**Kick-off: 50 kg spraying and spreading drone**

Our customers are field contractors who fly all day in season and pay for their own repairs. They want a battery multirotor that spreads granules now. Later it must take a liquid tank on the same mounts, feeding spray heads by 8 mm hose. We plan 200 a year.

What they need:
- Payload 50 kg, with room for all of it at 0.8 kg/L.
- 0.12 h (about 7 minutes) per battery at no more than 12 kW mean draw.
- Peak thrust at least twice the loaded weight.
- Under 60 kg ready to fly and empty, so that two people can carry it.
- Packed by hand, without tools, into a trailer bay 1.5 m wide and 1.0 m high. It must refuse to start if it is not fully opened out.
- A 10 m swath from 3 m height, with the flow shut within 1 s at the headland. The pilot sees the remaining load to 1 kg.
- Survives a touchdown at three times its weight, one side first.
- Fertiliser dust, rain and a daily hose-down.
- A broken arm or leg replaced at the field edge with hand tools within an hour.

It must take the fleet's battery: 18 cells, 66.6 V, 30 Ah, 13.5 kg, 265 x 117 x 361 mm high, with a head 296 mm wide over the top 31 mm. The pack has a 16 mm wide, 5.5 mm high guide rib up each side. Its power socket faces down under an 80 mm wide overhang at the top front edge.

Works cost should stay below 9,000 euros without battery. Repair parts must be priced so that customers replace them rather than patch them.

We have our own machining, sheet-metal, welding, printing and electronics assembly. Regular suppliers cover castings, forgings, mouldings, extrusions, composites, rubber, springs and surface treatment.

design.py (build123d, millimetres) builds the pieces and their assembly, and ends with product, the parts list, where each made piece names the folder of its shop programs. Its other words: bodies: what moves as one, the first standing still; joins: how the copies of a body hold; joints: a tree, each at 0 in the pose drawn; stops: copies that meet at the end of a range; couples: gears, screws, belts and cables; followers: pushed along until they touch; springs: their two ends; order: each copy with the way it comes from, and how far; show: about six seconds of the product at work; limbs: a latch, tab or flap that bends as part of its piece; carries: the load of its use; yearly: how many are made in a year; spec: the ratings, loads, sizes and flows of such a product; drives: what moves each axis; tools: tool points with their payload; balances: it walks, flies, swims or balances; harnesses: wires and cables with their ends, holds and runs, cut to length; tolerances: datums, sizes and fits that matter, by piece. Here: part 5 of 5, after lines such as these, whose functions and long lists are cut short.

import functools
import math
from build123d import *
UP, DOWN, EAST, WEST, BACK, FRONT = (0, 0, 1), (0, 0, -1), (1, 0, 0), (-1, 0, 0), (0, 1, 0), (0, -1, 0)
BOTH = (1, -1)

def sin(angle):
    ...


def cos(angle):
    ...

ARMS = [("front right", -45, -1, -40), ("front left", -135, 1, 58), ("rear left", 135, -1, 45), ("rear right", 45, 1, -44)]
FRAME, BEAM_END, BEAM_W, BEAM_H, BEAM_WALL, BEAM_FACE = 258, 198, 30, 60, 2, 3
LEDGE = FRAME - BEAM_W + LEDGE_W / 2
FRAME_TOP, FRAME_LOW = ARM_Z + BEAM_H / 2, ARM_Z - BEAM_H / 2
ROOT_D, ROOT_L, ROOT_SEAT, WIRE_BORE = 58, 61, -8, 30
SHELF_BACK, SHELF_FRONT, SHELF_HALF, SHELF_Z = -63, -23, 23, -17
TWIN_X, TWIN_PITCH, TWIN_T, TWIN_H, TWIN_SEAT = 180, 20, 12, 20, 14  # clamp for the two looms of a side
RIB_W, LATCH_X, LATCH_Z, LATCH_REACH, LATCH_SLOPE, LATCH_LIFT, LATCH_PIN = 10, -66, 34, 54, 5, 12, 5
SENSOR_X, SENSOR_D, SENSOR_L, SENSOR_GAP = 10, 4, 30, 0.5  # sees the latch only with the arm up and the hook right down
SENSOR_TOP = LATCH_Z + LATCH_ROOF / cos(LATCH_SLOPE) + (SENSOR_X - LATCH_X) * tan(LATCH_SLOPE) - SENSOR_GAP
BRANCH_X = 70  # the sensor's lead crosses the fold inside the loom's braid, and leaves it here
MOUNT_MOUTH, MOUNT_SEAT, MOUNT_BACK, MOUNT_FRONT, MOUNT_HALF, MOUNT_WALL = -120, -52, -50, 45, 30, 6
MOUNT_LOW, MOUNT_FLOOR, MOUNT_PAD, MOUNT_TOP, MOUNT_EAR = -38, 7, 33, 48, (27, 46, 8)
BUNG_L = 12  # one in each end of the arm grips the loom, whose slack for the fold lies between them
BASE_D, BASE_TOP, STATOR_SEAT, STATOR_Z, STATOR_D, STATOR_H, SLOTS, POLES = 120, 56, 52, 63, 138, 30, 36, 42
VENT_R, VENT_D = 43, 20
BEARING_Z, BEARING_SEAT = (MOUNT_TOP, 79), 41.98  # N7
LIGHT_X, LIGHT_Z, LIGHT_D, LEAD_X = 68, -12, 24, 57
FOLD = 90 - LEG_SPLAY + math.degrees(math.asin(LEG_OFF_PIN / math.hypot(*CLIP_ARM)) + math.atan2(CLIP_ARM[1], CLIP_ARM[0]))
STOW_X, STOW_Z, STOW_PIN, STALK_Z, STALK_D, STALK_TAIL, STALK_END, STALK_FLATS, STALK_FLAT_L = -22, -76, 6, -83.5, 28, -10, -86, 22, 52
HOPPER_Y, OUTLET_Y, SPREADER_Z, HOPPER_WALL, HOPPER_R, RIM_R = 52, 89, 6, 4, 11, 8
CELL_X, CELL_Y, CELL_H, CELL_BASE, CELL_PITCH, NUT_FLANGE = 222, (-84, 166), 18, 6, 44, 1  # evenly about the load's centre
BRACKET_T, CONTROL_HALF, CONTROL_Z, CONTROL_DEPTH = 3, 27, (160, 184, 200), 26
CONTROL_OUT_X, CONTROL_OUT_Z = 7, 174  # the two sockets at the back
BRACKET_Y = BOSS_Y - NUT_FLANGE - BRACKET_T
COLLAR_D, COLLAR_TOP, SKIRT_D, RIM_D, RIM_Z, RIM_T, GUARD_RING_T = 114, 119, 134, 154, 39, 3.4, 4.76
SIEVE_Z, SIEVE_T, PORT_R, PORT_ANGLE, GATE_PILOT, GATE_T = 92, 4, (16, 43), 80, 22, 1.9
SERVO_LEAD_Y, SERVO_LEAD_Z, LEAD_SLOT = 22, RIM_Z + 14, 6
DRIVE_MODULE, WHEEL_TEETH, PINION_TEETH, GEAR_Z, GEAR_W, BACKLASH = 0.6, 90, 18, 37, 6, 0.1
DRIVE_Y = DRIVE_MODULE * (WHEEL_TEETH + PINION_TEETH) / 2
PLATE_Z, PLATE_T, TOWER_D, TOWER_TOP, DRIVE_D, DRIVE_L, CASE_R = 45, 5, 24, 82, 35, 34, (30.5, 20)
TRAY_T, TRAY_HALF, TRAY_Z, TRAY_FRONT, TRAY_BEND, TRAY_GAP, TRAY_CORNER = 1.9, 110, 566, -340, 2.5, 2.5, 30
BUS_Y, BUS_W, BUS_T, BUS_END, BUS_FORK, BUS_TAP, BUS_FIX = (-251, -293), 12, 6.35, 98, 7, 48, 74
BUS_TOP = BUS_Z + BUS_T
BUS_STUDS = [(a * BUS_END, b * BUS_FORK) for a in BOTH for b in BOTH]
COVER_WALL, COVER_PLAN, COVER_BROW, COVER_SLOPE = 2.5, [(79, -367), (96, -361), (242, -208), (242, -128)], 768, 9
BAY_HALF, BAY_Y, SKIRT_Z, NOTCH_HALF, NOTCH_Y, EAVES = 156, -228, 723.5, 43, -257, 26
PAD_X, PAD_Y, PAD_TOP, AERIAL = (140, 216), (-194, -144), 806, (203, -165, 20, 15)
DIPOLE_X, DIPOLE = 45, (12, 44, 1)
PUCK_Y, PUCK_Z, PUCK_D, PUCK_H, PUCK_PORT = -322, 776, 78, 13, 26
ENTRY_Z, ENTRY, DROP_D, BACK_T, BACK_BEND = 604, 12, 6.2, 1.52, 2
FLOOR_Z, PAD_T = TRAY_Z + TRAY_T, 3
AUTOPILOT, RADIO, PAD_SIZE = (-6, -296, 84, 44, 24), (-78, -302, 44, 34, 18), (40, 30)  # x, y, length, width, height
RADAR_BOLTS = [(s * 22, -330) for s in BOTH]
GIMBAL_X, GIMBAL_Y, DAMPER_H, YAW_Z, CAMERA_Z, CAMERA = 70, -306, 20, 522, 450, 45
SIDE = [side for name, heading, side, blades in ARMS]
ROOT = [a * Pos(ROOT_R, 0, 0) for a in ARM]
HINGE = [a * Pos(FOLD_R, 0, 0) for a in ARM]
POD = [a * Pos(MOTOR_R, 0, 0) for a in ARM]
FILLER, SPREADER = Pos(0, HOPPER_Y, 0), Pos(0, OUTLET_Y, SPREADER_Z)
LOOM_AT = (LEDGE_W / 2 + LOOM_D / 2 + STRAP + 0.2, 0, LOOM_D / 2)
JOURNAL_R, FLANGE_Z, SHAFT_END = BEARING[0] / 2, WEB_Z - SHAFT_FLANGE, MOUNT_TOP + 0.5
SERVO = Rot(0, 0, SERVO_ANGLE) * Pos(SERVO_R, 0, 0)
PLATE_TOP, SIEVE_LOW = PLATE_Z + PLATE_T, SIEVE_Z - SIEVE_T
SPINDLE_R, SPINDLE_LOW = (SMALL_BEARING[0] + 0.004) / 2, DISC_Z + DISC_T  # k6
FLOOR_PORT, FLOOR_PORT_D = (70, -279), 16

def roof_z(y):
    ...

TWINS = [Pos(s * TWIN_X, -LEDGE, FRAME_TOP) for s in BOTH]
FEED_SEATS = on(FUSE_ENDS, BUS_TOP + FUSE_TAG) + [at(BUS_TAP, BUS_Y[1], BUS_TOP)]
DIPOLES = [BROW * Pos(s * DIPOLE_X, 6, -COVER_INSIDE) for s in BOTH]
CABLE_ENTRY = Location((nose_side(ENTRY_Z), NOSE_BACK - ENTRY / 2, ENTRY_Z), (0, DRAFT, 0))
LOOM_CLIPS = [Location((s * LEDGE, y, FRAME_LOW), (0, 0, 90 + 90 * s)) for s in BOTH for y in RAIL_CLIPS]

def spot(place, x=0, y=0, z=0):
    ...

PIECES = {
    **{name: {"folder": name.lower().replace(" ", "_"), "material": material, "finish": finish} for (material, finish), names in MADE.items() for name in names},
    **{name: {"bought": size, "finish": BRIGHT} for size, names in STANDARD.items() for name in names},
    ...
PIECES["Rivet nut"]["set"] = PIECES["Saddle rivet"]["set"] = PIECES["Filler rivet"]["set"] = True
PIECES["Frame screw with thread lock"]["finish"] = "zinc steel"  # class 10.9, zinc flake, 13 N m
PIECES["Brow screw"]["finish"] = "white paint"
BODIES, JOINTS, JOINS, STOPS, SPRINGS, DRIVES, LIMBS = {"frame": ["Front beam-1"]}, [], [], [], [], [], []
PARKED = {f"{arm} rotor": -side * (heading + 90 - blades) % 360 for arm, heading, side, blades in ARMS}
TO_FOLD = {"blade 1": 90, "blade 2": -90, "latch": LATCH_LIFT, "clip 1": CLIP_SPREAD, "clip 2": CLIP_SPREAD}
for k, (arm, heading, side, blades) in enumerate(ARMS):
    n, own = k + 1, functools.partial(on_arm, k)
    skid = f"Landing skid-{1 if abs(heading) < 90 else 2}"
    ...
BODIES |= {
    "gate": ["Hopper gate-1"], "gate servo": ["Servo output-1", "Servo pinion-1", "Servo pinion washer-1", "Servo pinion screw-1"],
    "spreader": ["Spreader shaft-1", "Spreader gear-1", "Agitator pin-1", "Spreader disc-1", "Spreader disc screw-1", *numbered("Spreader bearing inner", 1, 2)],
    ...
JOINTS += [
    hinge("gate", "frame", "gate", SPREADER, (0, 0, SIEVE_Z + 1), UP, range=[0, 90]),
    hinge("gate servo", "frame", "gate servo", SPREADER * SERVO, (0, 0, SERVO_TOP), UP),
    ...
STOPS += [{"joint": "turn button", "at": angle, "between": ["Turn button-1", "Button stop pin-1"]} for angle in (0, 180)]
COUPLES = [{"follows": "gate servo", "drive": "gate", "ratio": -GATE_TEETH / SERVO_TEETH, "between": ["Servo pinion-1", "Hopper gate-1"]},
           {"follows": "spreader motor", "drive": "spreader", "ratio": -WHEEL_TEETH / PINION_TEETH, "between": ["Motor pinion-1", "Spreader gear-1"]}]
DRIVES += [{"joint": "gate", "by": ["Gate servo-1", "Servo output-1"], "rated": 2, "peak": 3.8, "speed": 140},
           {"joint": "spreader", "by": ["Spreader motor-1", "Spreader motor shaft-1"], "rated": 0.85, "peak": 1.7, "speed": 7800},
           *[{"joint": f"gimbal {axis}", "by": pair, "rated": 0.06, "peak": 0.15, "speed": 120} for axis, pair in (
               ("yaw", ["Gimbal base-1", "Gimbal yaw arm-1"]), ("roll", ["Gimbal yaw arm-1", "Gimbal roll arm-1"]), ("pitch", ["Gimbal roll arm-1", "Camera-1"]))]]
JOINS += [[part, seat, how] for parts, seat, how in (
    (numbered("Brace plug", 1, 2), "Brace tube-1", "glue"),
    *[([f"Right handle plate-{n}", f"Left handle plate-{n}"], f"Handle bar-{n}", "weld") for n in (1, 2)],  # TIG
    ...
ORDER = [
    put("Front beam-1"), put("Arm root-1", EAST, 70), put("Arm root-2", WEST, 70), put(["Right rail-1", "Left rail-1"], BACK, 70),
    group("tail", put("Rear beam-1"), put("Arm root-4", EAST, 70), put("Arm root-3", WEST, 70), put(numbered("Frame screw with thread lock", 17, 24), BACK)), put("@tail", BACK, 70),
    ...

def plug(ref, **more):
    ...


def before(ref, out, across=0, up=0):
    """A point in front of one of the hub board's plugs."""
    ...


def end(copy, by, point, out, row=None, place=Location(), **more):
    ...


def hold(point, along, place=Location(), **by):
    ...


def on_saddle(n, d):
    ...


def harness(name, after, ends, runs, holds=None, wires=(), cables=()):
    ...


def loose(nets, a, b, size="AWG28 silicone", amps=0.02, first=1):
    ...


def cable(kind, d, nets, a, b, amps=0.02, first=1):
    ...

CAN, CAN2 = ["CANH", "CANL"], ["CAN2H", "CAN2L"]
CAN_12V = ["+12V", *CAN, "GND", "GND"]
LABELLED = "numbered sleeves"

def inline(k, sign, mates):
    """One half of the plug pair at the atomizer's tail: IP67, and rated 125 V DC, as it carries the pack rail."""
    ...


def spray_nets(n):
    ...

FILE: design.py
def arm_harness(k):
    n, s, rear, ref = k + 1, 1 if abs(ARMS[k][1]) < 90 else -1, k > 1, f"J{k + 2}"
    esc, lead_y, stud = f"Motor controller-{n}", -SIDE[k], 1 - s + rear
    ends = {
        "hub": plug(ref, fitted_in_place=True, keyed=LABELLED),
        **{pole: end(f"Terminal screw-{4 * row + stud + 1}", "ring M5", (BUS_STUDS[stud][0], BUS_Y[row] + BUS_STUDS[stud][1], BUS_TOP), (s, 0, 0), UP)
           for row, pole in enumerate(("plus", "minus"))},
        "esc": end(esc, "lead", (-27, 6, MOUNT_PAD), DOWN, BACK, POD[k], pins={str(i): spot(POD[k], -27, y, MOUNT_PAD) for i, y in enumerate((12.5, 11.5, 6.5, 0), 1)}),
        "inline": inline(k, 1, "atomizer"),
        "lock": end(f"Arm lock sensor-{n}", "lead", (SENSOR_X, 0, SENSOR_TOP - SENSOR_L), DOWN, None, HINGE[k]),
    }
    holds = {"pod": hold((MOUNT_SEAT - BUNG_L / 2, 0, 0), EAST, POD[k], by=f"Loom bung-{2 * n}"), "root": hold((ROOT_SEAT + BUNG_L / 2, 0, 0), EAST, ROOT[k], by=f"Loom bung-{2 * n - 1}"),
             "beam": hold((s * (rear - 0.5) * TWIN_PITCH, 0, TWIN_H / 2), BACK, TWINS[s < 0], by=f"Twin clamp-{1 + (s < 0)}"), "branch": hold((BRANCH_X, 0, -8), EAST, HINGE[k])}
    inboard = [[s * 204, 174, 668]] if rear else [[s * 190, -183, 684], [s * 172, -185, 712]]
    loop = [spot(POD[k], x, y * lead_y, z) for x, y, z in ((88, 18, -105), (LEAD_X, 0, -42), (LEAD_X - 2, 0, -26), (20, 16, -24))]
    bight = [spot(HINGE[k], x, 0, z) for x, z in ((SENSOR_X + 14, 6), (BRANCH_X - 5, 16), (BRANCH_X + 30, 6))]
    runs = [["esc", 53, "pod"], ["inline", 250, *loop, "pod"], ["lock", 135, *bight, "branch"], ["beam", 100 if rear else 76, "plus"], ["beam", 116 if rear else 95, "minus"],
            {"via": ["pod", 350, "branch", 405, spot(HINGE[k], 0, 0, -4), "root", 120 if rear else 150, spot(ROOT[k], SHELF_FRONT), *inboard, "aft" if rear else "beam"], "cover": "braid"},
            {"via": ["beam", 200 if rear else 170, [s * (130 + 6 * rear), -280 - 12 * rear, 700], before(ref, 48, s * 24), "hub"], "cover": "braid"}]
    wires = [["VBAT", "plus.1", "esc.3", "AWG8 silicone red", 49], ["GND", "minus.1", "esc.4", "AWG8 silicone black", 49]]
    cables = [cable("4x0.25 cable", 4, spray_nets(n), "hub", "inline", 2.3), cable("2x0.14 screened twisted pair cable", 3.6, [f"ESC{n}", "GND"], "hub", "esc", first=5),
              cable("3x0.08 robot cable", 2.6, ["+12V_LOCK", f"LOCK{n}", "GND"], "hub", "lock", first=8)]  # the screen ends on pin 7
    if rear:
        holds |= {name: hold(LOOM_AT, BACK, LOOM_CLIPS[i], by=f"Loom clip-{i + 1}") for i, name in enumerate(("fore", "middle", "aft"), 3 * (s < 0))}
        runs.append({"via": ["aft", 139, "middle", 84, "fore", 170, [s * 219, -155, 680], [s * 200, -195, 712], "beam"], "cover": "braid"})
    if rear and s < 0:  # this loom also serves the weighing box
        ends |= {"scale hub": plug("J14", keyed=LABELLED),
                 "scale": end("Weighing box-1", "M8 4", (-31, LEDGE + 2, FRAME_TOP + 16), WEST, keyed="male, where those of the cells are female")}
        runs += [["aft", 240, [-195, 175, 700], [-125, 218, 722], "scale"], ["beam", 220, [-150, -288, 708], [-122, -316, 680], before("J14", 30, -16), "scale hub"]]
        cables.append(cable("4x0.14 twisted pair cable", 4, ["+12V_SCALE", *CAN2, "GND"], "scale hub", "scale", 0.03))
    return harness(f"{ARMS[k][0].capitalize()} arm", f"Root clamp screw-{2 * n}", ends, runs, holds, wires, cables)


def pod_harnesses(k):
    n, name, pod = k + 1, ARMS[k][0].capitalize(), POD[k]
    esc = f"Motor controller-{n}"

    def triad(copy, by, x, y, z, **rating):
        return end(copy, by, (x, y, z), DOWN, BACK, pod, pins={str(i): spot(pod, x - 4.2 * cos(120 * i), y + 4.2 * sin(120 * i), z) for i in (1, 2, 3)}, **rating)

    return [
        harness(f"{name} phases", f"Motor screw-{4 * n}",
                {"esc": triad(esc, "bullet", -24, -12, MOUNT_PAD, mm2=10, amps=150), "motor": triad(f"Motor stator-{n}", "lead", VENT_R, 0, STATOR_Z)},  # 8 mm gold bullets
                [{"via": ["esc", 130, spot(pod, 10, -6, -4), spot(pod, VENT_R - 2, 0, 36), "motor"], "cover": "braid"}],
                wires=[[phase, f"esc.{pin}", f"motor.{pin}", f"AWG8 silicone {shade}", 62] for pin, (phase, shade) in enumerate(zip("UVW", ("blue", "yellow", "orange")), 1)]),
        harness(f"{name} atomizer", f"Root clamp screw-{2 * n}",
                {"inline": inline(k, -1, "arm"), "atomizer": end(f"Atomizer motor-{n}", "lead", (STALK_END - 30, -20 * SIDE[k], STALK_Z - 6), (0.9, -0.4 * SIDE[k], -0.1), None, pod)},
                [["atomizer", 130, "inline"]], cables=[cable("4x0.25 cable", 4, spray_nets(n), "inline", "atomizer", 2.3)]),
        harness(f"{name} lamp", f"Navigation light-{n}",
                {"esc": end(esc, "lead", (-21, 15, MOUNT_PAD), DOWN, EAST, pod, pitch=1.2), "lamp": end(f"Navigation light-{n}", "JST GH 2", (LIGHT_X, -7, LIGHT_Z + 4), WEST, UP, pod)},
                [["esc", 120, spot(pod, 10, 12, -4), "lamp"]], wires=loose(["+12V_LAMP", "GND"], "esc", "lamp", amps=0.1)),
    ]


def cell_harness(s):
    first, ends, cables = 2 - s, {}, []
    for n, (name, y) in enumerate(zip(("front", "rear"), CELL_Y)):
        ends |= {name: end(f"Load cell-{first + n}", "lead", (s * LEDGE, y + 15, FRAME_TOP + 10), BACK),
                 f"{name}_in": end("Weighing box-1", "M8 4", (s * 31, LEDGE + 32 - 15 * n, FRAME_TOP + 16), (s, 0, 0), keyed=LABELLED)}
        cables.append(cable("4x0.08 screened cable", 3, ["+EXC", "SIGP", "SIGN", "GND"], name, f"{name}_in"))
    holds = {"middle": on_saddle(first, 3), "corner": on_saddle(first + 1, 3), "beam": on_saddle(5 + (s < 0), 3)}
    return harness("Right load cells" if s > 0 else "Left load cells", "Load cell screw-8", ends,
                   [["front", 54, "middle", 104, "corner", 262, [s * (FRAME - 1), CELL_Y[1], FRAME_TOP + 10], [s * 225, 228, FRAME_TOP + 10], "beam", 80, "front_in"],
                    ["rear", 140, "beam"], ["beam", 70, "rear_in"]], holds, cables=cables)


def patch(name, ref, far, length, points, nets, amps, cover="twisted", after="@avionics"):
    return harness(name, after, {"hub": plug(ref, keyed=LABELLED), "unit": far}, [{"via": ["hub", length, *points, "unit"], "cover": cover}], wires=loose(nets, "hub", "unit", amps=amps))


def on_top(copy, case, by, dx, dy, **more):
    return end(copy, by, (case[0] + dx, case[1] + dy, FLOOR_Z + PAD_T + case[4]), UP, EAST, **more)


def under_roof(x, y, along):
    return {"by": "tape", "on": "Top cover-1", **hold((x, y, roof_z(y) - COVER_WALL - 1.6), along)}


def aerial_harnesses(n, s):
    coax = [{"kind": "coax", "d": 1.4, "from": "unit", "to": "aerial"}]
    return [
        harness(f"GNSS aerial {n}", "Aerial nut-2",
                {"unit": end("GNSS receiver-1", "U.FL", (s * 5, PUCK_Y + 5, PUCK_Z), DOWN, EAST, exit=[s * 0.5, 0, -0.87], keyed=LABELLED),
                 "aerial": end(f"Aerial-{n}", "lead", (s * AERIAL[0], AERIAL[1], PAD_TOP - 10), DOWN)},
                [["unit", 175, "roof", 145, [s * 185, BAY_Y - 3, roof_z(BAY_Y) - 6], [s * 200, -195, 772], "aerial"]], {"roof": under_roof(s * 150, -270, (s * 0.7, 0.7, 0.11))}, cables=coax),
        harness(f"Radio aerial {n}", "Aerial nut-2",
                {"unit": on_top("Radio-1", RADIO, "U.FL", 14 * s, -13, exit=[s * 0.8, -0.6, 0], keyed=LABELLED, after="Cover screw-2"),
                 "aerial": end(f"Radio aerial-{n}", "lead", (0, 4, -DIPOLE[2]), (0, -0.8, -0.6), None, DIPOLES[n - 1])},
                [["unit", 200 if s > 0 else 180, [RADIO[0] + s * 26, -335, 640], "aerial"]], cables=coax),
    ]


def spreader_harness(name, x, by, far, lengths, loop, z, beyond, nets, amps):
    wire = cable(f"{len(nets)}x0.34 cable", 4.6, nets, "module", "unit", amps)
    return harness(name, "Bracket screw-2", {"module": end("Spreader controller-1", by, (x, BRACKET_Y, CONTROL_OUT_Z), BACK, fitted_in_place=True), "unit": far},
                   [["module", lengths[0], *loop, "lug", lengths[1], *[spot(SPREADER, r * cos(a), r * sin(a), z) for r, a in beyond], "unit"]],
                   {"lug": hold((-72.2, 0, z), BACK, SPREADER, tie="Spreader housing-1")}, cables=[wire])


HARNESSES = [
    *[arm_harness(k) for k in range(len(ARMS))], *[h for k in range(len(ARMS)) for h in pod_harnesses(k)], *[cell_harness(s) for s in BOTH],
    harness("Hub feed", "Feed screw-3",
            {"hub": plug("J1"), "plus": end("Feed screw-2", "ring M4", spot(FEED_SEATS[1]), (-0.9, -0.44, 0), UP), "minus": end("Feed screw-3", "ring M4", spot(FEED_SEATS[2]), FRONT, UP)},
            [["hub", 46, "fork"], ["fork", 90, [BUS_TAP + 12, -305, BUS_TOP + 12], "plus"], ["fork", 42, "minus"]], {"fork": hold((BUS_TAP - 3, -332, FRAME_TOP - 5), UP)},
            [["VBAT", "plus.1", "hub.2", "AWG12 silicone red", 12], ["GND", "minus.1", "hub.1", "AWG12 silicone black", 12]]),
    patch("Motor commands", "J7", on_top("Flight controller-1", AUTOPILOT, "JST GH 10", -28, -10), 55, [],
          [*[f"{kind}{n}" for kind in ("ESC", "SPRAY") for n in range(1, 5)], "LOCKED", "GND"], 0.05),
    patch("Autopilot supply", "J8", on_top("Flight controller-1", AUTOPILOT, "JST GH 11", -6, -10), 55, [], ["+5V", "+5V_B", *CAN, *CAN2, "VSENSE", "TX", "RX", "GND", "GND"], 0.6),
    patch("Radio", "J9", on_top("Radio-1", RADIO, "JST GH 7", 10, -2), 60, [], ["+12V", "+12V", "TX", "RX", "VIDEO", "GND", "GND"], 0.15),
    patch("Obstacle radar", "J10", end("Obstacle radar-1", "JST GH 5", (16, RADAR_BOLTS[0][1] + 6, FLOOR_Z + 48), BACK, EAST), 50, [], CAN_12V, 0.2),
    patch("Height radar", "J11", end("Height radar-1", "lead", (-30, -294, TRAY_Z - 9), EAST, BACK, pitch=1.25), 204,
          [[54, -298, 606], [FLOOR_PORT[0] - 2, FLOOR_PORT[1], TRAY_Z], [45, -274, TRAY_Z - 14]], CAN_12V, 0.15, "braid"),
    patch("Gimbal", "J12", end("Gimbal base-1", "lead", (GIMBAL_X, GIMBAL_Y + 18, YAW_Z + 10), BACK, EAST, pitch=1.25), 148,
          [[68, -298, 606], [FLOOR_PORT[0] + 2, FLOOR_PORT[1], TRAY_Z], [GIMBAL_X + 4, -262, YAW_Z + 18]], ["+12V_AUX", *CAN2, "GND", "VIDEO", "GND"], 0.42, "braid", "Gimbal screw-4"),
    patch("GNSS", "J13", end("GNSS receiver-1", "JST GH 4", (0, PUCK_Y - 5, PUCK_Z), DOWN, EAST), 150, [[-20, -335, 710]], ["+5V_B", *CAN, "GND"], 0.2),
    *aerial_harnesses(1, 1), *aerial_harnesses(2, -1),
    harness("Spreader drop", "@avionics",
            {"hub": plug("J6"), "module": end("Spreader controller-1", "M12 4", (0, BRACKET_Y - 10, CONTROL_Z[0] + 13), FRONT, exit=[0.45, 0, -0.9], after="Hopper screw-4")},
            [["hub", 220, [70, -318, 615], [100, -272, ENTRY_Z], spot(CABLE_ENTRY), "beam", 735, [165, -185, 622], [236, -145, 470], [212, -145, 375], [182, -145, 232], [122, -150, 152],
              [62, -150, 130], "module"]], {"beam": on_saddle(7, DROP_D)},
            cables=[cable("4x0.5 twisted pair cable", DROP_D, ["VSPREAD", "GND", *CAN2], "hub", "module", 2.7)]),
    spreader_harness("Disc motor", -CONTROL_OUT_X, "M8 3", end("Spreader motor-1", "lead", (0, DRIVE_Y + DRIVE_D / 2, PLATE_TOP + 18), BACK, None, SPREADER), (295, 175),
                     [[-60, -68, 174], [-96, -30, 130]], 73.6, [(92, 140), (96, 110)], ["U", "V", "W"], 3),
    spreader_harness("Gate servo", CONTROL_OUT_X, "M8 4", end("Gate servo-1", "lead", (10, SERVO_LEAD_Y, SERVO_LEAD_Z), EAST, None, SPREADER * SERVO), (315, 226),
                     [[-60, -56, 174], [-112, -30, 130]], 78.4, [(68, 135), (78, 100), (112, 68)], ["+7V4", "GND", "PWM"], 1.5),
]


def every(joint, value):
    return {f"{arm[0]} {joint}": value for arm in ARMS}


product = {
    "name": "Agricultural spray drone, 50 kg quadcopter with spreader",
    "yearly": 200,
    "pieces": PIECES, "bodies": BODIES, "joins": JOINS, "joints": JOINTS, "stops": STOPS, "couples": COUPLES, "springs": SPRINGS, "limbs": LIMBS,
    "followers": [{"joint": "detent", "between": ["Plunger ball-1", "Latch post-1"], "toward": -1}],
    "drives": DRIVES, "order": ORDER, "harnesses": HARNESSES,
    "tools": [{"on": "Hopper-1", "at": [0, HOPPER_Y, 480], "payload_kg": 50}],
    "tolerances": {name: {"features": [{"at": point, "size": band}]} for name, point, band in (
        ("Spreader shaft", [SPINDLE_R, 0, PLATE_TOP], "js6"), ("Spreader gear", [0, 0, GEAR_Z + GEAR_W / 2], "H6"), ("Motor shaft", [JOURNAL_R, 0, BEARING_Z[1]], "js6"),
        ("Inner sleeve", [LATCH_X, 0, LATCH_Z], "H7"))},
    "balances": True,
    "carries": [{"on": ["Hopper-1"], "newtons": 490}],
    "spec": {"grams": 54800, "volts": 66.6, "watts": 12000, "run_hours": 0.12, "use": "outdoor",
             "flows": [{"of": "granules", "bar": 0, "in": spot(SPREADER, sum(PORT_R) / 2, 0, COLLAR_TOP), "out": spot(SPREADER, sum(PORT_R) / 2, 0, TOWER_TOP),
                        "open": {"gate": 90}, "shut": {"gate": 0}, "bore": 20}]},
    "show": [
        {"move": every("stow", 90), "seconds": 0.7},
        {"move": {**every("rotor", 720), "gimbal pitch": 60, "gimbal yaw": 40, "gimbal roll": 15}, "seconds": 1},
        {"move": {**every("rotor", 2520), **every("spray disc", 3600), "gate": 90, "spreader": 2160, "gimbal yaw": -40, "gimbal roll": 0}, "seconds": 2.4, "steady": True},
        {"move": {**{joint: 2880 + angle for joint, angle in PARKED.items()}, **every("stow", 0), "gate": 0, "gimbal pitch": 0, "gimbal yaw": 0}, "seconds": 0.9},
        {"move": {name: value for joint, value in TO_FOLD.items() for name in every(joint, value)}, "seconds": 0.6},
        {"move": every("fold", round(FOLD, 2)), "seconds": 1.1},
        {"move": {**every("latch", 0), **every("clip 1", 0), **every("clip 2", 0)}, "seconds": 0.3},
    ],
}
